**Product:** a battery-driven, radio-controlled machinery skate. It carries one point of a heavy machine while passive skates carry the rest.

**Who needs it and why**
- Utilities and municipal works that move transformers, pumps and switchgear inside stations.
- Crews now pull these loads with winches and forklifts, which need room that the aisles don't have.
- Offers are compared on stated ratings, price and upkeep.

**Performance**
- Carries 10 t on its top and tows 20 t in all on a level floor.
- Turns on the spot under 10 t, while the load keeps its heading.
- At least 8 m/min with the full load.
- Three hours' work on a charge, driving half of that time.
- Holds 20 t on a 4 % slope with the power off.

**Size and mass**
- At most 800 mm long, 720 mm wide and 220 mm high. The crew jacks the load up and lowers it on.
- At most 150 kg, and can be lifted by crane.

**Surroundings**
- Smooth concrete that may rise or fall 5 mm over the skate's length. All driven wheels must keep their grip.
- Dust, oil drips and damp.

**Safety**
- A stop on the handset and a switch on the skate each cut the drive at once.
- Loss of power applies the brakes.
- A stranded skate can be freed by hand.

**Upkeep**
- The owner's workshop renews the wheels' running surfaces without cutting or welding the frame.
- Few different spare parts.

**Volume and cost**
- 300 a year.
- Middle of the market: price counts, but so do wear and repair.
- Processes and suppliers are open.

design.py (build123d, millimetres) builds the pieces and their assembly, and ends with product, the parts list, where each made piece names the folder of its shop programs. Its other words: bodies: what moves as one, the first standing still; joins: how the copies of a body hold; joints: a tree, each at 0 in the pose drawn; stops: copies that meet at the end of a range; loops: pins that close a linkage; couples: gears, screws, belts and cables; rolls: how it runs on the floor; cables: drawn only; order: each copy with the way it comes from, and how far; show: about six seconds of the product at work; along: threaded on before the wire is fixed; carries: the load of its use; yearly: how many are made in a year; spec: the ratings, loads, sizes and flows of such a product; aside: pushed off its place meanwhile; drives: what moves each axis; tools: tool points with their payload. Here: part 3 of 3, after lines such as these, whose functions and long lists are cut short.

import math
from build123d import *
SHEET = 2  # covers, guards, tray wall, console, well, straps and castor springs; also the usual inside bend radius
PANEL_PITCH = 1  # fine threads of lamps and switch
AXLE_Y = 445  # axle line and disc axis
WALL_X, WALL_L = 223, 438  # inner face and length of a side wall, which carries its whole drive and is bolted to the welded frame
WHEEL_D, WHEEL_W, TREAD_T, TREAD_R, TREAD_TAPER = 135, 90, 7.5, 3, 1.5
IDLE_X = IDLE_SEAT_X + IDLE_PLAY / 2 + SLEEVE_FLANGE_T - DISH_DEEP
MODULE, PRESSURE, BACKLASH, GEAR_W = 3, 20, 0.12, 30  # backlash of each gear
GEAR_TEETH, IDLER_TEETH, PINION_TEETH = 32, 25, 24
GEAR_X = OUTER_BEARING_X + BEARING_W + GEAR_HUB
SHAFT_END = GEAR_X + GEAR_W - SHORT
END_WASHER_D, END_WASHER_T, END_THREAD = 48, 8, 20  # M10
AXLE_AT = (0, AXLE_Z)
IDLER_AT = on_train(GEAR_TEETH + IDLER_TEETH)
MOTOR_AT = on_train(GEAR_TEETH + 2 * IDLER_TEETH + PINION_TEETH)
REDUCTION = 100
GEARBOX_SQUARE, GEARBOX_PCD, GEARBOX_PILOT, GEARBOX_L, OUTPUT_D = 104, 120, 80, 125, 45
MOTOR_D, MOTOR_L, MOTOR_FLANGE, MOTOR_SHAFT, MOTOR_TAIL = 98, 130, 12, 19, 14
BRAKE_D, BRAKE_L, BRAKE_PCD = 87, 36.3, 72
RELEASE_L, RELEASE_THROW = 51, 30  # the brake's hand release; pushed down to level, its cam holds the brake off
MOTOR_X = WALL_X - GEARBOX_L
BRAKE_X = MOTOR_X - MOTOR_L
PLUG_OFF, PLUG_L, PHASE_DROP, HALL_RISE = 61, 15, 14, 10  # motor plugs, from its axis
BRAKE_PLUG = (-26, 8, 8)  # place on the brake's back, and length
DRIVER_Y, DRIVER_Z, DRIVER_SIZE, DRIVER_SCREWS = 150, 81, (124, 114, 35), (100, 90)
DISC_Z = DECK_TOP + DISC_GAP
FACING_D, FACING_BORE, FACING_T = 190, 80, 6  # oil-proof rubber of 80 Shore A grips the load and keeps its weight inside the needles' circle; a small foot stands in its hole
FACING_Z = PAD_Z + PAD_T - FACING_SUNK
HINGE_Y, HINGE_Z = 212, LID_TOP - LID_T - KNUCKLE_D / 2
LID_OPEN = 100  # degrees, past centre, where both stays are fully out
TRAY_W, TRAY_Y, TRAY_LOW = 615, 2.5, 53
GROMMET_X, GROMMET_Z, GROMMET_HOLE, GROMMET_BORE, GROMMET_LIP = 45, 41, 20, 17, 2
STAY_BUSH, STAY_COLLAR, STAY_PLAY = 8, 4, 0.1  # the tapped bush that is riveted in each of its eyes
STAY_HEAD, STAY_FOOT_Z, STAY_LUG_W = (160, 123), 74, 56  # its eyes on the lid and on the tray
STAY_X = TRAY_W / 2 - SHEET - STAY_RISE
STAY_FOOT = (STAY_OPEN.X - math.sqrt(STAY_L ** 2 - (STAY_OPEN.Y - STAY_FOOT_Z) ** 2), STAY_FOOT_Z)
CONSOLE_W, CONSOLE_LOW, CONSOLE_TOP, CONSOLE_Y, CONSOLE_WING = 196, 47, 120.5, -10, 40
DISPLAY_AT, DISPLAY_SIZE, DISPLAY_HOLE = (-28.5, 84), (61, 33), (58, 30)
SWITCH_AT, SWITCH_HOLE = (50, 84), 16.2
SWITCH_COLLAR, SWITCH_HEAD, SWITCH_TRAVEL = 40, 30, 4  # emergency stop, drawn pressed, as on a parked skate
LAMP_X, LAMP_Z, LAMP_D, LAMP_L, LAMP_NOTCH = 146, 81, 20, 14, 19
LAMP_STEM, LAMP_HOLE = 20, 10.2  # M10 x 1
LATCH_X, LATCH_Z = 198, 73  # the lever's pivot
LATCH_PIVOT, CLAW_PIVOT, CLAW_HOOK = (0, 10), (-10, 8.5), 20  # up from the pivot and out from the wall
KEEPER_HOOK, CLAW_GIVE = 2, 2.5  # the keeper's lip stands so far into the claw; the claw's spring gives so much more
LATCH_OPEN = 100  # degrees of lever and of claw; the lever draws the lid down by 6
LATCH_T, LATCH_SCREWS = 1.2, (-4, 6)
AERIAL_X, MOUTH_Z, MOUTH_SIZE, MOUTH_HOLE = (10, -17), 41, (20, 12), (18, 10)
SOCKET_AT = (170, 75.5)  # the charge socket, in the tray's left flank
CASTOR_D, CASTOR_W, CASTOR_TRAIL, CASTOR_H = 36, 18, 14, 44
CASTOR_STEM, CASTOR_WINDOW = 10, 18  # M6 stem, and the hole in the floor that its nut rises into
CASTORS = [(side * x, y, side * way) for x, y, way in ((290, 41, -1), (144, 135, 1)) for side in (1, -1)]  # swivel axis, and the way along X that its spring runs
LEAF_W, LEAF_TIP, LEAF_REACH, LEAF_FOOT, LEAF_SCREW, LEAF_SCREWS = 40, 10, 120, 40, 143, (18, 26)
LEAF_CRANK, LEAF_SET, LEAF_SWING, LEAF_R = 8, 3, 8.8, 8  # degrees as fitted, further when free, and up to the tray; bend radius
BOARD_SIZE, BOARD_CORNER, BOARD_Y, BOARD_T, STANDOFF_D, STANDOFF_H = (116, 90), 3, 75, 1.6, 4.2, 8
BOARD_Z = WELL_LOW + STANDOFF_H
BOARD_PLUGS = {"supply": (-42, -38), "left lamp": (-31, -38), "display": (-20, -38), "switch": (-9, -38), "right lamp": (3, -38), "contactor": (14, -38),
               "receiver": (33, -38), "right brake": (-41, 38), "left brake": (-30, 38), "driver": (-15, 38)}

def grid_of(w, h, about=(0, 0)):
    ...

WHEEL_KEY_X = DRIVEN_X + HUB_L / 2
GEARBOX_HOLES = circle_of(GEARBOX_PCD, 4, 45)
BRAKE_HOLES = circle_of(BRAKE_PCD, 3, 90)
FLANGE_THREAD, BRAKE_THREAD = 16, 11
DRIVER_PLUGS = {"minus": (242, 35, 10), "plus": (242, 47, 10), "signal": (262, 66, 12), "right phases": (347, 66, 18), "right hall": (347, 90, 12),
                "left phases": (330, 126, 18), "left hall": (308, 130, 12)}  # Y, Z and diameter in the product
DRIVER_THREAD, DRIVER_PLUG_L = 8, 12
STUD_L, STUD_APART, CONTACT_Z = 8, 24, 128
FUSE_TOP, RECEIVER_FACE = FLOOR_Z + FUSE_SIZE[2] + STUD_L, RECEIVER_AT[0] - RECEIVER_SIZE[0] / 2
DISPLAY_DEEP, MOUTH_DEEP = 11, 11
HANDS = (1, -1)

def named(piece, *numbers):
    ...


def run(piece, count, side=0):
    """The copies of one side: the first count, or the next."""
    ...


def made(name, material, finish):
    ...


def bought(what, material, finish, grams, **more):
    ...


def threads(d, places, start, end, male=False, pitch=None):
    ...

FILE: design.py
def put(names, way, travel):
    return {"put": [names] if isinstance(names, str) else names, "from": list(way), "travel": travel}


def lead(names, *path):
    return {"put": [names] if isinstance(names, str) else names, "path": [list(move) for move in path]}


def group(name, *steps):
    return {"group": name, "steps": list(steps)}

def cable(d, colour, *corners):
    """A cable along straight runs, with bends of a little over three diameters."""
    points, through = [Vector(*c) for c in corners], []
    ways = [(b - a).normalized() for a, b in zip(points, points[1:])]
    stations = [(points[0], ways[0])]
    for corner, before, after in zip(points[1:], ways, ways[1:]):
        reach = 3.15 * d * math.tan(math.radians(before.get_angle(after)) / 2)
        stations += [(corner - before * reach, before), (corner + after * reach, after)]
    for at, way in [*stations, (points[-1], ways[-1])]:
        through.append(["frame", [round(v, 1) for v in at], [round(v, 3) for v in way]])
    return {"d": d, "finish": f"{colour} rubber", "through": through}


def board_plug(name, rise):
    """The top of a plug on the control board, and the first corner over it."""
    x, y = BOARD_PLUGS[name]
    return (x, BOARD_Y + y, BOARD_Z + BOARD_T + 7), (x, BOARD_Y + y, rise)


def driver_plug(name):
    return (DRIVER_SIZE[2] + DRIVER_PLUG_L - WALL_X, *DRIVER_PLUGS[name][:2])


def motor_plug(hand, drop):
    return (hand * (BRAKE_X - PLUG_L), AXLE_Y + hand * (MOTOR_AT[0] + PLUG_OFF), MOTOR_AT[1] - drop)


def brake_plug(hand):
    return (hand * (BRAKE_X - BRAKE_L - BRAKE_PLUG[2]), AXLE_Y + hand * (MOTOR_AT[0] + BRAKE_PLUG[1]), MOTOR_AT[1] - BRAKE_PLUG[0])


def before(plug, x):
    """A plug that faces along X, with the last corner before it."""
    return (x, *plug[1:]), plug


UP, DOWN, FORE, AFT = (0, 0, 1), (0, 0, -1), (0, -1, 0), (0, 1, 0)
YELLOW, BLACK, GREY = "#f9b510 paint", "#19191b paint", "#a6a7ab paint"
S355, S235, DC01, C45, CASE = "structural steel S355", "mild steel S235", "steel DC01", "steel C45", "case-hardening steel 16MnCr5"
ROLLER = "spherical roller bearing BS2-2208-2RS, sealed, 40 x 80 x 28, C0 90 kN"
NEEDLE = "needle roller bearing RNA6906UU with a machined ring, sealed and greased, 35 x 47 x 30, C0 55 kN"
THRUST = "needle thrust bearing AXK 160200 with two AS washers, 160 x 200 x 7, C0 1000 kN"
GEARBOX = "planetary gearbox, 104 flange, 100:1, 200 N m rated, 400 N m peak, splined shaft JIS D 2001 35 x 26 x 1.25 in taper roller bearings for 12 kN radial, with lip seal"
MOTOR = "brushless motor 48 V 750 W, 3000 rpm, 2.4 N m, 104 flange, with Hall sensors and winding thermistor"
BRAKE = "spring-applied brake 2.5 N m, 48 V 20 W, bore 14, 87 x 36.3, with latching hand release"
CASTOR = "swivel castor with threaded stem M6 x 10, 36 x 18 polyurethane, 40 kg"
STAY = "telescopic friction lid stay, 120 to 200 long, with brake of 60 N and end stop of 600 N, M5 swivel bushes"
LATCH = "toggle latch 60 x 25, with a sprung claw of 100 N and 6 mm take-up, black steel, 500 N"
LAMP = "LED spot lamp 12 V 3 W, 20 mm, M10 stem"
METER = "battery charge display 8 to 70 V 0.1 W, LCD, 61 x 33, snap-in"
BUTTON = "emergency-stop button for a 16 mm hole, red 30 mm mushroom head on a yellow collar, latching, pull or turn to release, positively opening contact 3 A 60 V"
NAMES = ("right", "left")
LATCH_POSES = [(20, 14, 1), (60, 43, 0), (LATCH_OPEN, LATCH_OPEN, 0)]  # lever, claw and its spring: over centre, up the keeper, and clear of it
FRAME_WELDS = [("Centre boss-1", "Centre wall-1"), ("Centre boss-1", "Centre wall-2"),
               *[(f"{plate}-{n}", "Deck-1") for plate in ("Centre wall", "Cross plate") for n in (1, 2)], ("Front plate-1", "Deck-1"), ("Rear plate-1", "Deck-1"),
               *[(f"Cross plate-{a}", f"Centre wall-{b}") for a in (1, 2) for b in (1, 2)]]  # MAG fillets
TRAY_WELDS = [*[(piece, "Tray floor-1") for piece in ("Tray wall-1", "Tray back-1", "Well-1", "Apron-1", *run("Fender", 2))], ("Tray wall-1", "Tray back-1"), ("Console-1", "Tray wall-1"),
              ("Well-1", "Tray back-1"), ("Apron-1", "Well-1"), *[(skid, "Well-1") for skid in run("Skid", 2)], *[(eye, "Tray back-1") for eye in run("Tray knuckle", 2)],
              *[(piece, "Lid-1") for piece in run("Lid knuckle", 2) + run("Latch keeper", 2) + run("Stay lug", 2)]]  # TIG stitches
LOCKED = [*zip(run("End screw", 6), [f"{shaft}-{n}" for n in (1, 2) for shaft in ("Axle", "Axle", "Gearbox output")]), *[(screw, "Disc-1") for screw in run("Pad screw", 4)],
          *[(screw, "Pivot-1") for screw in run("Retainer screw", 2)], *zip(run("Stay screw", 4), run("Stay bush", 4)), *zip(run("Lamp nut", 2), run("Lamp barrel", 2))]  # threads that turn or are turned on


def drive_bodies(s):
    n, name = s + 1, NAMES[s]
    return {f"{name} wheels": [f"Axle-{n}", f"Wheel core-{n}", f"Tread-{n}", f"Wheel key-{n}", *run("Thrust ring", 2, s), *run("Bearing inner ring", 2, s), f"Wheel gear-{n}",
                               *run("End washer", 3, s)[:2], *run("End screw", 3, s)[:2]],
            f"{name} idle wheel": [f"Idle core-{n}", f"Idle tread-{n}", *run("Wheel bush", 2, s)],
            f"{name} idler": [f"Idler-{n}", f"Needle cup-{n}"],
            f"{name} pinion": [f"Pinion-{n}", f"Gearbox output-{n}", f"End washer-{3 * n}", f"End screw-{3 * n}"],
            f"{name} rotor": [f"Motor rotor-{n}", f"Gearbox input-{n}", f"Brake disc-{n}"], f"{name} release": [f"Brake lever-{n}"],
            f"{name} lever": [f"Latch lever-{n}"], f"{name} claw": [f"Latch claw-{n}"], f"{name} sleeve": [f"Stay sleeve-{n}"], f"{name} bar": [f"Stay bar-{n}"]}


def hinge(name, on, moves, at, axis, **more):
    return {"name": name, "type": "hinge", "on": on, "moves": moves, "at": list(at), "axis": list(axis), **more}


def drive_joints(s):
    n, name, hand = s + 1, NAMES[s], HANDS[s]
    at = lambda x, place: (hand * x, AXLE_Y + hand * place[0], place[1])
    return [hinge(f"{name} drive", "frame", f"{name} wheels", at(WHEEL_KEY_X, AXLE_AT), (1, 0, 0)),
            hinge(f"{name} idle wheel", f"{name} wheels", f"{name} idle wheel", at(IDLE_X + WHEEL_W / 2, AXLE_AT), (1, 0, 0)),
            hinge(f"{name} idler", "frame", f"{name} idler", at(GEAR_X + GEAR_W / 2, IDLER_AT), (1, 0, 0)),
            hinge(f"{name} pinion", "frame", f"{name} pinion", at(WALL_X, MOTOR_AT), (1, 0, 0)),
            hinge(f"{name} rotor", "frame", f"{name} rotor", at(MOTOR_X, MOTOR_AT), (1, 0, 0)),
            hinge(f"{name} release", "frame", f"{name} release", at(BRAKE_X - BRAKE_L, MOTOR_AT), (hand, 0, 0), range=[0, RELEASE_THROW], holds_by=[f"Brake lever-{n}", f"Brake body-{n}"])]


def lid_joints(s):
    n, name, hand = s + 1, NAMES[s], HANDS[s]
    on_latch = lambda place: (hand * LATCH_X, TRAY_Y - place[1], LATCH_Z + place[0])
    caught, foot, head = [f"Latch claw-{n}", f"Latch keeper-{n}"], Vector(hand * STAY_X, *STAY_FOOT), Vector(hand * STAY_X, *STAY_HEAD)
    return [hinge(f"{name} lever", "frame", f"{name} lever", on_latch(LATCH_PIVOT), (-1, 0, 0), range=[0, LATCH_OPEN], after={f"{name} claw.turn": LATCH_OPEN}, holds_by=caught),
            {"name": f"{name} claw", "type": "turn-slide", "on": f"{name} lever", "moves": f"{name} claw", "at": list(on_latch(CLAW_PIVOT)), "axis": list(UP), "about": [1, 0, 0],
             "range": {"slide": [0, CLAW_GIVE], "turn": [0, LATCH_OPEN]}, "after": {f"{name} claw.slide": CLAW_GIVE}, "holds_by": caught},
            hinge(f"{name} stay", "frame", f"{name} sleeve", foot, (1, 0, 0)),
            {"name": f"{name} bar", "type": "slide", "on": f"{name} sleeve", "moves": f"{name} bar", "at": list(head), "axis": list((head - foot).normalized()),
             "holds_by": [f"Stay bar-{n}", f"Stay sleeve-{n}"]}]


def castor_joints(n, x, y, way):
    return [hinge(f"castor spring {n}", "frame", f"castor stem {n}", (x + way * 2 * LEAF_REACH / 3, y, CASTOR_H + SHEET), (0, way, 0), range=[0, LEAF_SWING], flexes=f"Castor spring-{n}"),
            hinge(f"swivel {n}", f"castor stem {n}", f"castor fork {n}", (x, y, CASTOR_H), UP),
            hinge(f"castor {n}", f"castor fork {n}", f"castor wheel {n}", (x, y - CASTOR_TRAIL, CASTOR_D / 2), (1, 0, 0))]


def castor_steps(n):
    return [group(f"castor {n}", {"put": [f"Castor spring-{n}"]}, put([f"Castor {part}-{n}" for part in ("stem", "fork", "wheel")], DOWN, 20), put(f"Castor nut-{n}", UP, 20)),
            put(f"@castor {n}", DOWN, 50)]


def drive_couples(s):
    n, name = s + 1, NAMES[s]
    return [{"follows": f"{name} idler", "drive": f"{name} drive", "ratio": -GEAR_TEETH / IDLER_TEETH, "between": [f"Idler-{n}", f"Wheel gear-{n}"]},
            {"follows": f"{name} pinion", "drive": f"{name} idler", "ratio": -IDLER_TEETH / PINION_TEETH, "between": [f"Pinion-{n}", f"Idler-{n}"]},
            {"follows": f"{name} rotor", "drive": f"{name} pinion", "ratio": REDUCTION, "between": [f"Gearbox input-{n}", f"Gearbox output-{n}"], "unit": True}]


def drive_steps(s):
    """A whole drive is built on its side wall at the bench, each bearing pressed by its inner ring, and slides into the frame; it comes out so for new treads."""
    n, name, hand = s + 1, NAMES[s], HANDS[s]
    out, inward = (hand, 0, 0), (-hand, 0, 0)
    bearing = lambda k: named("Bearing outer ring", 2 * s + k) + named("Bearing inner ring", 2 * s + k)
    washers, screws = run("End washer", 3, s), run("End screw", 3, s)
    return [group(f"{name} driven wheel", {"put": [f"Wheel core-{n}"]}, {"put": [f"Tread-{n}"], "in_place": "poured"}),
            group(f"{name} idle wheel", {"put": [f"Idle core-{n}"]}, {"put": [f"Idle tread-{n}"], "in_place": "poured"},
                  put(f"Wheel bush-{2 * s + 1}", inward, 60), put(f"Wheel bush-{2 * n}", out, 40)),
            group(f"{name} axle", {"put": [f"Axle-{n}"]}, put(f"Wheel key-{n}", DOWN, 20), put(f"@{name} driven wheel", out, 150), put(f"Thrust ring-{2 * n}", out, 80),
                  put(f"@{name} idle wheel", inward, 120), put(f"Thrust ring-{2 * s + 1}", inward, 50), put(bearing(1), inward, 40), put(washers[0], inward, 20), put(screws[0], inward, 40)),
            group(f"{name} housing", {"put": [f"Bearing housing-{n}"]}, put(bearing(2), inward, 45), put(f"Bearing circlip-{n}", inward, 20)),
            group(f"{name} gearmotor", {"put": [f"Gearbox {part}-{n}" for part in ("case", "output", "input")]},
                  put([f"Motor {part}-{n}" for part in ("housing", "stator", "rotor")], inward, 50), put(run("Motor screw", 4, s), inward, 180),
                  put([f"Brake {part}-{n}" for part in ("body", "disc", "lever")], inward, 40), put(run("Brake screw", 3, s), inward, 60)),
            group(f"{name} idler", {"put": [f"Idler-{n}"]}, put([f"Needle cup-{n}", f"Needles-{n}"], out, 35)),
            group(f"{name} drive", {"put": [f"Side wall-{n}"]}, put(f"Idler pin-{n}", out, 20), put(f"@{name} housing", out, 50),
                  put(run("Pin screw", 4, s) + run("Housing screw", 4, s), out, 70),
                  put(f"@{name} axle", inward, 80), put(f"@{name} gearmotor", inward, 60), put(run("Gearbox screw", 4, s), out, 80),
                  put([f"Wheel gear-{n}", f"Pinion-{n}", f"Idler shim-{2 * s + 1}"], out, 50), put(f"@{name} idler", out, 50),
                  put([f"Idler shim-{2 * n}", *washers[1:]], out, 20), put([f"Idler circlip-{n}", *screws[1:]], out, 40)),
            put(f"@{name} drive", out, 380), put(run("Wall screw", 4, s), out, 80)]


product = {
    "name": "Electric rotating mover skate",
    "yearly": 300,
    "pieces": {
        **made("Deck", S355, YELLOW), **made("Side wall", S355, YELLOW), **made("Centre wall", S355, YELLOW), **made("Cross plate", S355, YELLOW),
        **made("Front plate", S355, YELLOW), **made("Rear plate", S355, YELLOW), **made("Centre boss", S355, YELLOW),
        **made("Side cover", DC01, GREY), **made("Belly guard", DC01, BLACK),
        **made("Wheel core", C45, "blackened steel"), **made("Idle core", C45, "blackened steel"),
        **made("Tread", "TPU", "#c8561c plastic"),
        **made("Axle", "alloy steel 42CrMo4", "bright steel"), **made("Thrust ring", C45, "blackened steel"), **made("Bearing housing", C45, "blackened steel"),
        **made("Wheel gear", CASE, "bright steel"), **made("Idler", CASE, "bright steel"), **made("Pinion", CASE, "bright steel"), **made("Idler pin", CASE, "bright steel"),
        **made("End washer", C45, "blackened steel"), **made("Pivot", C45, "blackened steel"), **made("Disc", C45, BLACK), **made("Load pad", C45, BLACK),
        **made("Bush", "phosphor bronze", "bronze"), **made("Retainer", C45, "blackened steel"), **made("Dust ring", "felt", "grey felt"), **made("Pad facing", "rubber NBR", "black rubber"),
        **made("Tray floor", S235, BLACK), **made("Tray wall", DC01, BLACK), **made("Tray back", S235, BLACK), **made("Console", DC01, BLACK), **made("Well", DC01, BLACK),
        **made("Apron", S235, BLACK), **made("Skid", S235, BLACK), **made("Fender", S235, BLACK), **made("Tray knuckle", S235, BLACK),
        **made("Lid", DC01, YELLOW), **made("Lid knuckle", S235, YELLOW), **made("Stay lug", S235, YELLOW), **made("Lid pad", "foam", "black foam"),
        **made("Castor spring", "spring steel", BLACK),
        **made("Battery strap", DC01, "zinc steel"), **made("Battery pad", "foam", "black foam"), **made("Control board", "FR4", "green"),
        **made("Idle tread", "TPU", "#c8561c plastic"),
        "Cover screw": {"bought": "ISO7380 M5x10"}, "Guard screw": {"bought": "ISO7380 M5x10"}, "Housing screw": {"bought": "ISO10642 M8x16"},
        "Wall screw": {"bought": "ISO4762 M8x25"}, "Plate screw": {"bought": "ISO7380 M5x12"},
        "End screw": {"bought": "ISO10642 M10x25"}, "Pin screw": {"bought": "ISO10642 M8x16"}, "Gearbox screw": {"bought": "ISO4762 M8x25"},
        "Motor screw": {"bought": "ISO4762 M8x25"}, "Brake screw": {"bought": "ISO4762 M4x45"}, "Driver screw": {"bought": "ISO4762 M5x16"},
        "Pivot screw": {"bought": "ISO10642 M6x16"}, "Retainer screw": {"bought": "ISO10642 M8x16"}, "Pad screw": {"bought": "ISO10642 M8x25", "finish": "blackened steel"},
        "Box screw": {"bought": "ISO4762 M6x10"}, "Latch screw": {"bought": "ISO7380 M3x5"}, "Spring screw": {"bought": "ISO7380 M5x6", "finish": "blackened steel"},
        "Board screw": {"bought": "ISO7380 M3x6"}, "Unit screw": {"bought": "ISO7380 M4x8"}, "Strap screw": {"bought": "ISO7380 M4x6"},
        "Stay screw": {"bought": "ISO7380 M5x8", "finish": "blackened steel"}, "Tie screw": {"bought": "ISO7380 M4x8"}, "Castor nut": {"bought": "ISO7040 M6"},
        "Standoff": {"bought": "STANDOFF M3x8"}, "Tie post": {"bought": "STANDOFF M4x8"},
        "Wheel key": bought("parallel key DIN6885 A 14 x 9 x 63, steel C45", C45, "bright steel", 59),
        "Wheel bush": bought("flanged composite bush 50 x 55 x 32.5, flange 65", "mild steel strip with sintered bronze and PTFE lining", "tin-plated steel", 120),
        "Bearing outer ring": bought(ROLLER, "bearing steel 100Cr6", "ground steel", 240), "Bearing inner ring": bought(ROLLER, "bearing steel 100Cr6", "ground steel", 330),
        "Bearing circlip": bought("bore circlip DIN 472 80 x 2.5, groove 83.5 x 2.65", "spring steel", "blackened spring steel", 24, flexible=True),
        "Idler circlip": bought("shaft circlip DIN 471 35 x 1.5, groove 33 x 1.6", "spring steel", "blackened spring steel", 4, flexible=True),
        "Idler shim": bought("shim ring DIN 988 36 x 45 x 1, hardened", "spring steel", "bright steel", 5),
        "Needle cup": bought(NEEDLE, "bearing steel 100Cr6", "ground steel", 105), "Needles": bought(NEEDLE, "bearing steel 100Cr6", "bright steel", 35),
        "Thrust washer": bought(THRUST, "spring steel", "ground steel", 89),
        "Thrust cage": bought(THRUST, "bearing steel 100Cr6", "bright steel", 240),
        "Gearbox case": bought(GEARBOX, "cast iron", "#2b2d30 paint", 2700, threads=threads(8, GEARBOX_HOLES, 0, -FLANGE_THREAD) + threads(8, GEARBOX_HOLES, -GEARBOX_L, FLANGE_THREAD - GEARBOX_L)),
        "Gearbox output": bought(GEARBOX, CASE, "bright steel", 2200, threads=threads(10, [(0, 0)], SHAFT_END - WALL_X, SHAFT_END - WALL_X - END_THREAD)),
        "Gearbox input": bought(GEARBOX, CASE, "bright steel", 220),
        "Motor housing": bought(MOTOR, "aluminium A380", "#202124 paint", 900, threads=threads(4, BRAKE_HOLES, -MOTOR_L, BRAKE_THREAD - MOTOR_L)),
        "Motor stator": bought(MOTOR, "electrical steel M270-35A", "copper", 1750), "Motor rotor": bought(MOTOR, C45, "bright steel", 950),
        "Brake body": bought(BRAKE, S235, "zinc steel", 820), "Brake disc": bought(BRAKE, "aluminium 6061-T6", "black linings", 80), "Brake lever": bought(BRAKE, S235, "zinc steel", 75),
        "Motor driver": bought("two-channel brushless motor driver 48 V, 2 x 40 A peak, with stall and motor temperature cut-off and safe torque off by two inputs of 12 V 10 mA, on an aluminium base", "aluminium 6063-T6", "aluminium", 700, threads=threads(5, grid_of(*DRIVER_SCREWS), 0, DRIVER_THREAD)),
        "Battery": bought("lithium-ion battery pack 48 V 60 Ah, 13S12P, with protection board, thermistor, fused charge inlet and fused auxiliary outlet", "ABS V0", "#2458a8 plastic", 13500),
        "Main fuse": bought("bolt-down fuse 80 A 58 V in a covered holder", "PA6-GF30 V0", "#b02020 plastic", 70),
        "Contactor": bought("DC contactor 100 A 60 V, coil 12 V 4 W", "PBT-GF30 V0", "black plastic", 220),
        "Radio receiver": bought("radio receiver 2.4 GHz, 12 V 1 W, with stop relay", "ABS", "#e0a010 plastic", 30),
        "Aerial": bought("panel aerial 2.4 GHz, 20 x 12, snap-in", "PA6", "#3c403c plastic", 6),
        "Charge socket": bought("charge socket 60 V 15 A, two poles, keyed, with dust cap, 20 x 12, snap-in", "PA6", "#343436 plastic", 8),
        "Charge display": bought(METER, "ABS", "#151517 plastic", 18), "Display glass": bought(METER, "glass", "#56655f plastic", 2),
        "Power switch": bought(BUTTON, "PA6-GF30 V0", "#f9b510 plastic", 14, threads=threads(16, [(0, 0)], 0, -15, True, PANEL_PITCH)),
        "Switch button": bought(BUTTON, "PA6-GF30 V0", "#b02020 plastic", 6),
        "Switch nut": bought("panel nut M16 x 1", "nickel brass", "nickel", 2.4, threads=threads(16, [(0, 0)], 0, 3, pitch=PANEL_PITCH)),
        "Lamp barrel": bought(LAMP, "aluminium 6061-T6", BLACK, 12, threads=threads(10, [(0, 0)], 0, -LAMP_STEM, True, PANEL_PITCH)),
        "Lamp nut": bought("panel nut M10 x 1", "nickel brass", "nickel", 2.2, threads=threads(10, [(0, 0)], 0, 3, pitch=PANEL_PITCH)),
        "Lamp reflector": bought(LAMP, "aluminium 6061-T6", "chrome", 2), "Lamp lens": bought(LAMP, "PC", "clear", 1),
        "Castor stem": bought(CASTOR, "zinc steel", "blackened steel", 20, threads=threads(6, [(0, 0)], 0, CASTOR_STEM, True)), "Castor fork": bought(CASTOR, "zinc steel", "#4a4846 paint", 45),
        "Castor wheel": bought(CASTOR, "TPU", "#d9691f plastic", 22),
        "Latch base": bought(LATCH, "zinc steel", BLACK, 18, threads=threads(3, [(x, 0) for x in LATCH_SCREWS], 0, 3)),
        "Latch lever": bought(LATCH, "zinc steel", BLACK, 8), "Latch claw": bought(LATCH, "zinc steel", "#242426 paint", 12),
        "Latch keeper": bought("weld-on hooked catch plate for toggle latch 60, 22 wide, bare steel, 600 N", S235, YELLOW, 5),  # coated with the lid
        "Hinge pin": bought("slotted spring pin ISO 8752 4 x 30, heavy duty", "spring steel", "blackened spring steel", 1.8),
        "Stay sleeve": bought(STAY, "zinc steel", "zinc steel", 34), "Stay bar": bought(STAY, "zinc steel", "zinc steel", 23),
        "Stay bush": bought(STAY, "zinc steel", "zinc steel", 4, threads=threads(5, [(0, 0)], 0, STAY_BUSH)),
        "Grommet": bought("nylon snap grommet for a 20 mm hole, bore 17, 4 mm panel", "PA6", "black plastic", 1.2),
        "Duct grommet": bought("nylon snap grommet for a 28 mm hole, bore 24, 12 mm panel", "PA6", "black plastic", 3.7),
        "Lid seal": bought("self-adhesive P-profile seal, sponge rubber, 10 x 17, cut to 506", "rubber EPDM", "black rubber", 18),
        "Cable tie": bought("cable tie 3.6 x 150, screw eye M4, nylon, 180 N", "pa66", "natural white nylon", 0.81),
    },
    "bodies": {"frame": ["Deck-1"], **drive_bodies(0), **drive_bodies(1),
               "disc": ["Disc-1", "Bush-1", "Load pad-1", "Pad facing-1", "Thrust washer-2", *run("Pad screw", 4)],
               "lid": ["Lid-1", *run("Lid knuckle", 2), *run("Latch keeper", 2), *run("Stay lug", 2), *run("Lid pad", 2), *named("Stay bush", 2, 4), *named("Stay screw", 2, 4)],
               "button": ["Switch button-1"],
               **{f"castor stem {n}": [f"Castor stem-{n}", f"Castor nut-{n}", f"Castor spring-{n}"] for n in range(1, 5)},
               **{f"castor {part} {n}": [f"Castor {part}-{n}"] for part in ("fork", "wheel") for n in range(1, 5)}},
    "joins": [*[[a, b, "weld"] for a, b in FRAME_WELDS + TRAY_WELDS],
              *[[f"{tread}-{n}", f"{core}-{n}", "overmould"] for tread, core in (("Tread", "Wheel core"), ("Idle tread", "Idle core")) for n in (1, 2)],
              *[[f"Wheel bush-{n}", f"Idle core-{(n + 1) // 2}", "press"] for n in range(1, 5)], *[[f"Idler pin-{n}", f"Side wall-{n}", "press"] for n in (1, 2)],
              ["Pad facing-1", "Load pad-1", "glue"], ["Lid seal-1", "Tray back-1", "glue"],
              *[[f"Bearing inner ring-{n}", f"Axle-{(n + 1) // 2}", "press"] for n in range(1, 5)],
              *[[f"Needle cup-{n}", f"Idler-{n}", "press"] for n in (1, 2)], *[[f"Hinge pin-{n}", f"Tray knuckle-{n}", "press"] for n in (1, 2)],
              ["Bush-1", "Disc-1", "press"], *[[post, "Well-1", "press"] for post in run("Standoff", 6) + run("Tie post", 2)],
              *[[pad, "Tray floor-1", "glue"] for pad in run("Battery pad", 2)], *[[pad, "Lid-1", "glue"] for pad in run("Lid pad", 2)],
              *[[a, b, "glue"] for a, b in LOCKED],  # medium threadlocker, which a key undoes; all other screws in metal get it too and aren't listed
              *[[f"Bearing circlip-{n}", f"Bearing housing-{n}", "snap"] for n in (1, 2)],
              *[[f"Idler circlip-{n}", f"Idler pin-{n}", "snap"] for n in (1, 2)], *[[grommet, "Tray back-1", "snap"] for grommet in run("Grommet", 2)],
              *[[f"Duct grommet-{n}", f"Cross plate-{n}", "snap"] for n in (1, 2)],
              *[[f"Lamp {a}-{n}", f"Lamp {b}-{n}", "glue"] for a, b in (("lens", "reflector"), ("reflector", "barrel")) for n in (1, 2)], ["Display glass-1", "Charge display-1", "glue"],
              ["Charge display-1", "Console-1", "snap"], ["Charge socket-1", "Tray wall-1", "snap"], *[[aerial, "Apron-1", "snap"] for aerial in run("Aerial", 2)]],
    "joints": [*drive_joints(0), *drive_joints(1),
               hinge("disc", "frame", "disc", (0, AXLE_Y, DISC_Z), UP),
               *[joint for n, castor in enumerate(CASTORS, 1) for joint in castor_joints(n, *castor)],
               hinge("lid", "frame", "lid", (0, HINGE_Y, HINGE_Z), (-1, 0, 0), range=[0, LID_OPEN], after={f"{name} claw.turn": LATCH_OPEN for name in NAMES}, holds_by=["Stay bar-1", "Stay sleeve-1"]),
               *lid_joints(0), *lid_joints(1),
               {"name": "power", "type": "slide", "on": "frame", "moves": "button", "at": [SWITCH_AT[0], CONSOLE_Y - 2, SWITCH_AT[1]], "axis": list(FORE), "range": [0, SWITCH_TRAVEL]}],
    "loops": [{"between": [f"{name} bar", "lid"], "at": [hand * STAY_X, *STAY_HEAD], "axis": [1, 0, 0]} for name, hand in zip(NAMES, HANDS)],
    "stops": [{"joint": "lid", "at": 0, "between": ["Lid pad-1", "Battery-1"]}, *[{"joint": "lid", "at": LID_OPEN, "between": [f"Stay bar-{n}", f"Stay sleeve-{n}"]} for n in (1, 2)]],
    "couples": [*drive_couples(0), *drive_couples(1)],
    # Each motor gives 2.4 N m at 3000 rpm, and twice that at the driver's current limit, through 133 : 1 at 70 % efficiency.
    # It tows 20 t on a level floor; a turn on the spot under 10 t takes 350 N m at a friction of 0.7, for 7 seconds a full turn.
    # Each brake holds 333 N m at its wheel, a slope of 5 % under 20 t, and puts at most 360 N m on its gearbox.
    "drives": [{"joint": f"{NAMES[s]} drive", "by": [f"Motor stator-{s + 1}", f"Motor rotor-{s + 1}"], "rated": 224, "peak": 448, "speed": 135, "brake": True} for s in (0, 1)],
    "tools": [{"on": "Pad facing-1", "at": [0, AXLE_Y, FACING_Z + FACING_T], "payload_kg": 10000}],
    "carries": [{"on": ["Load pad-1"], "newtons": 98100}],
    "rolls": {"along": list(FORE), "wheels": [*[[f"{NAMES[s]} drive", f"Tread-{s + 1}"] for s in (0, 1)], *[[f"{NAMES[s]} idle wheel", f"Idle tread-{s + 1}"] for s in (0, 1)],
                                              *[[f"castor {n}", f"Castor wheel-{n}"] for n in range(1, 5)]]},
    # Rails:
    #   48 V traction, 40 A rated and 80 A peak: pack, 80 A fuse, contactor, driver; 10 mm2.
    #   48 V control, 2 A: the pack's auxiliary outlet to the control board, which feeds the charge display and both brakes (0.42 A each).
    #   12 V, 1 A: converter on the board, for lamps, receiver, contactor coil and the driver's torque-off inputs, 11.2 W in all.  5 V, 50 mA: regulator on the board, for its processor.
    #   54.6 V charge, 10 A: socket to the pack's protection board; 2.5 mm2.
    # Each motor has a channel of the driver, with 3 x 4 mm2 for its phases and 7 x 0.25 mm2 for its Hall sensors and thermistor; the board commands the driver by a serial line, whose lead also holds the two torque-off wires.
    # Each brake, the contactor and the pair of lamps has a transistor on the board.
    # Precharge: the board fills the driver's capacitors through 47 ohms, by a lead with a 2 A in-line fuse to the contactor's outgoing stud, and closes the contactor at 90 % of the pack's voltage.
    #   If that stud stays live with the contactor off, the board keeps the driver disabled and the brakes on.
    # Each kind of lead has a plug of its own on the board, which fits no other kind's socket.
    # Stop: the power switch lies in the 48 V control rail; the receiver's stop relay feeds the contactor's coil, the driver's torque-off inputs and the gate of the brakes' common return.
    #   Either one cuts the drives and drops both brakes. After a stop the board waits for a fresh command from the handset.
    "cables": [
        cable(7, "red", (-100, 44, 130), (-150, 44, 130), (-208, 23, 130), (-208, 23, FUSE_TOP)),  # pack to fuse
        cable(7, "red", (-184, 23, FUSE_TOP), (-184, 23, CONTACT_Z), *before((166, 19, CONTACT_Z), 100)),  # fuse to contactor
        cable(7, "red", (166, 43, CONTACT_Z), (77, 43, CONTACT_Z), (77, 43, 44.6), (77, 130, 44.6), (GROMMET_X, 190, 44.6), (GROMMET_X, 242, 44.6), *before(driver_plug("plus"), -120)),  # contactor to driver
        cable(7, "black", (-60, 44, 114), (66, 44, 114), (66, 44, 37.4), (66, 130, 37.4), (GROMMET_X, 190, 37.4), (GROMMET_X, 242, 37.4), *before(driver_plug("minus"), -120)),  # pack to driver
        cable(10, "orange", *before(driver_plug("right phases"), -155)[::-1], (-112, 336, 66), *before(motor_plug(1, PHASE_DROP), -70)),
        cable(5, "black", *before(driver_plug("right hall"), -155)[::-1], (-112, 336, 90), *before(motor_plug(1, -HALL_RISE), -70)),
        cable(10, "orange", *before(driver_plug("left phases"), -120)[::-1], (0, 330, 121.5), (0, 568, 121.5), (110, 568, 125), *before(motor_plug(-1, PHASE_DROP), 110)),
        cable(5, "black", *before(driver_plug("left hall"), -120)[::-1], (3.5, 308, 131), (3.5, 545, 131), (80, 545, 131), *before(motor_plug(-1, -HALL_RISE), 80)),
        cable(4, "grey", *board_plug("driver", 53), (-15, 145, 53), (-41, 195, 44), (-41, 236.5, 44), (-100, 236.5, 52), *before(driver_plug("signal"), -140)),
        cable(4, "blue", *board_plug("right brake", 53), (-41, 145, 53), (-49, 195, 44), (-49, 232.5, 44), (-100, 232.5, 70), *before(brake_plug(1), -100)),
        cable(4, "blue", *board_plug("left brake", 53), (-30, 145, 53), (-45, 195, 36), (-45, 233, 36), (-120, 233, 36), (-120, 250, 110), (-100, 318, 124), (-3.5, 318, 131),
              (-3.5, 585, 131), (105, 585, 131), *before(brake_plug(-1), 105)),
        cable(4, "red", (-72, 44, 106), (-72, 44, 88), *board_plug("supply", 60)[::-1]),
        cable(5, "red", (-300, SOCKET_AT[0] - 6.4, SOCKET_AT[1]), (-300, 150, SOCKET_AT[1]), (-290.5, 120, 73), (-290.5, 44, 73), (-90, 44, 73), (-90, 44, 106)),  # charge lead
        cable(3, "black", *board_plug("left lamp", 74), (-70, 27, 81), (-120, 40, 81), (-LAMP_X, 40, LAMP_Z), (-LAMP_X, TRAY_Y + LAMP_STEM, LAMP_Z)),
        cable(3, "black", *board_plug("right lamp", 76), (60, 31, 76), (120, 40, 81), (LAMP_X, 40, LAMP_Z), (LAMP_X, TRAY_Y + LAMP_STEM, LAMP_Z)),
        cable(3, "black", *board_plug("display", DISPLAY_AT[1]), (-20, CONSOLE_Y + DISPLAY_DEEP, DISPLAY_AT[1])),
        cable(3, "black", *board_plug("switch", SWITCH_AT[1]), (SWITCH_AT[0], 37, SWITCH_AT[1]), (SWITCH_AT[0], 23, SWITCH_AT[1])),
        cable(3, "yellow", *board_plug("contactor", 70), (40, 46, 92), (90, 30, 96), (174, 30, 96)),
        cable(2.5, "red", (174, 43, 96), (164, 43, 96), (164, 43, 110), (169, 43, CONTACT_Z - 5.5)),  # precharge lead
        cable(4, "grey", *board_plug("receiver", 72.5), (60, 35, 72.5), (RECEIVER_FACE, 35, 72.5)),
        cable(2.5, "black", (AERIAL_X[0] + 6.4, 22, MOUTH_Z), (60, 22, MOUTH_Z), (85, 22, 71), (RECEIVER_FACE, 22, 71)),  # aerial leads
        cable(2.5, "black", (AERIAL_X[1], 22, MOUTH_Z + 4.9), (AERIAL_X[1], 22, 54), (55, 22, 54), (75, 27, 71), (RECEIVER_FACE, 27, 71)),
    ],
    "order": [
        {"put": ["Deck-1"]},
        group("spine", {"put": ["Centre boss-1"]}, put("Centre wall-1", (1, 0, 0), 50), put("Centre wall-2", (-1, 0, 0), 50)), put("@spine", DOWN, 150),
        put(run("Cross plate", 2), DOWN, 150), put("Front plate-1", FORE, 30), put("Rear plate-1", AFT, 30),
        put("Duct grommet-1", FORE, 20), put("Duct grommet-2", AFT, 20),  # once the frame is bored and coated
        *drive_steps(0), *drive_steps(1), put(run("Plate screw", 4), FORE, 30), put(run("Plate screw", 4, 1), AFT, 30),
        put("Motor driver-1", DOWN, 140), put(run("Driver screw", 4), (-1, 0, 0), 70),
        put("Pivot-1", UP, 30), put(run("Pivot screw", 4), UP, 40), put([*run("Thrust washer", 2), "Thrust cage-1"], UP, 40), put("Dust ring-1", UP, 40),
        group("disc", {"put": ["Disc-1"]}, put("Bush-1", UP, 25)), put("@disc", UP, 40),
        put("Retainer-1", UP, 20), put(run("Retainer screw", 2), UP, 40), put("Load pad-1", UP, 30), put(run("Pad screw", 4), UP, 50), put("Pad facing-1", UP, 20),
        group("tray", {"put": ["Tray floor-1"]}, put("Tray wall-1", UP, 60), put("Tray back-1", AFT, 20), put("Well-1", DOWN, 50), put("Apron-1", DOWN, 50),
              put([*run("Skid", 2), *run("Fender", 2)], DOWN, 50), put("Console-1", FORE, 40), put(run("Tray knuckle", 2), UP, 20),
              put(run("Standoff", 6) + run("Tie post", 2), DOWN, 20), put(run("Grommet", 2), FORE, 20)),
        put("@tray", FORE, 40), put(run("Box screw", 6), FORE, 30),
        *[step for n in range(1, 5) for step in castor_steps(n)], put(run("Spring screw", 16), DOWN, 60),
        *[put([f"Latch {part}-{n}" for part in ("base", "lever", "claw")], FORE, 30) for n in (1, 2)], put(run("Latch screw", 4), AFT, 20),
        *[put([f"Lamp {part}-{n}" for part in ("barrel", "reflector", "lens")], FORE, 50) for n in (1, 2)], put(run("Lamp nut", 2), AFT, 30),
        put(["Main fuse-1", "Contactor-1"], UP, 110), lead("Radio receiver-1", (0, 8, 0), (0, 0, 110)), put(run("Unit screw", 6), UP, 110),
        put(["Charge display-1", "Display glass-1"], FORE, 30), put(["Power switch-1", "Switch button-1"], FORE, 50), put("Switch nut-1", AFT, 45),
        lead(run("Aerial", 2), (0, -14, 0), (0, 0, -40)), put("Charge socket-1", (-1, 0, 0), 20), lead("Lid seal-1", (0, -5, 0), (0, 0, 30)),
        put("Control board-1", UP, 140), put(run("Board screw", 6), UP, 140), put(run("Cable tie", 2), UP, 140), put(run("Tie screw", 2), UP, 140),
        put(run("Battery pad", 2), UP, 110), put("Battery-1", UP, 110), put(run("Battery strap", 2), UP, 110), put(run("Strap screw", 4), UP, 110),
        put(run("Belly guard", 2), DOWN, 20), put(run("Guard screw", 8), DOWN, 30),
        put("Side cover-1", (1, 0, 0), 140), put("Side cover-2", (-1, 0, 0), 140), put(run("Cover screw", 4), UP, 30),
        group("lid", {"put": ["Lid-1"]}, put(run("Lid knuckle", 2), AFT, 20), put(run("Latch keeper", 2), FORE, 20), put(run("Stay lug", 2), DOWN, 80), put(run("Lid pad", 2), DOWN, 80),
              *[put([f"Stay sleeve-{s + 1}", f"Stay bar-{s + 1}", *run("Stay bush", 2, s)], DOWN, 60) for s in (0, 1)], put("Stay screw-2", (-1, 0, 0), 20), put("Stay screw-4", (1, 0, 0), 20)),
        {**put("@lid", UP, 110), "aside": {claw: [0, -6, CLAW_GIVE] for claw in run("Latch claw", 2)}},
        put(["Hinge pin-1", "Stay screw-1"], (1, 0, 0), 70), put(["Hinge pin-2", "Stay screw-3"], (-1, 0, 0), 70),
    ],
    "show": [{"move": {"power": SWITCH_TRAVEL}, "light": True, "seconds": 0.4},
             {"move": {"roll": -300}, "seconds": 1.3},
             {"move": {"disc": 180, **{f"swivel {n}": 180 for n in range(1, 5)}}, "seconds": 1.1},
             {"move": {"roll": 150, "disc": 360}, "seconds": 1.8},
             *[{"move": {f"{name} {part}": value for name in NAMES for part, value in zip(("lever", "claw.turn", "claw.slide"), pose)}, "seconds": 0.2} for pose in LATCH_POSES],
             {"move": {"lid": LID_OPEN}, "seconds": 1.2}],
    "spec": {"grams": 128000, "size": [620, 698, 198], "volts": 48, "watts": 1500, "run_hours": 3,
             "loads": [{"on": "Load pad-1", "newtons": 98100, "way": list(DOWN)}, *[{"joint": f"{name} drive", "newton_metres": 224} for name in NAMES]]},
}
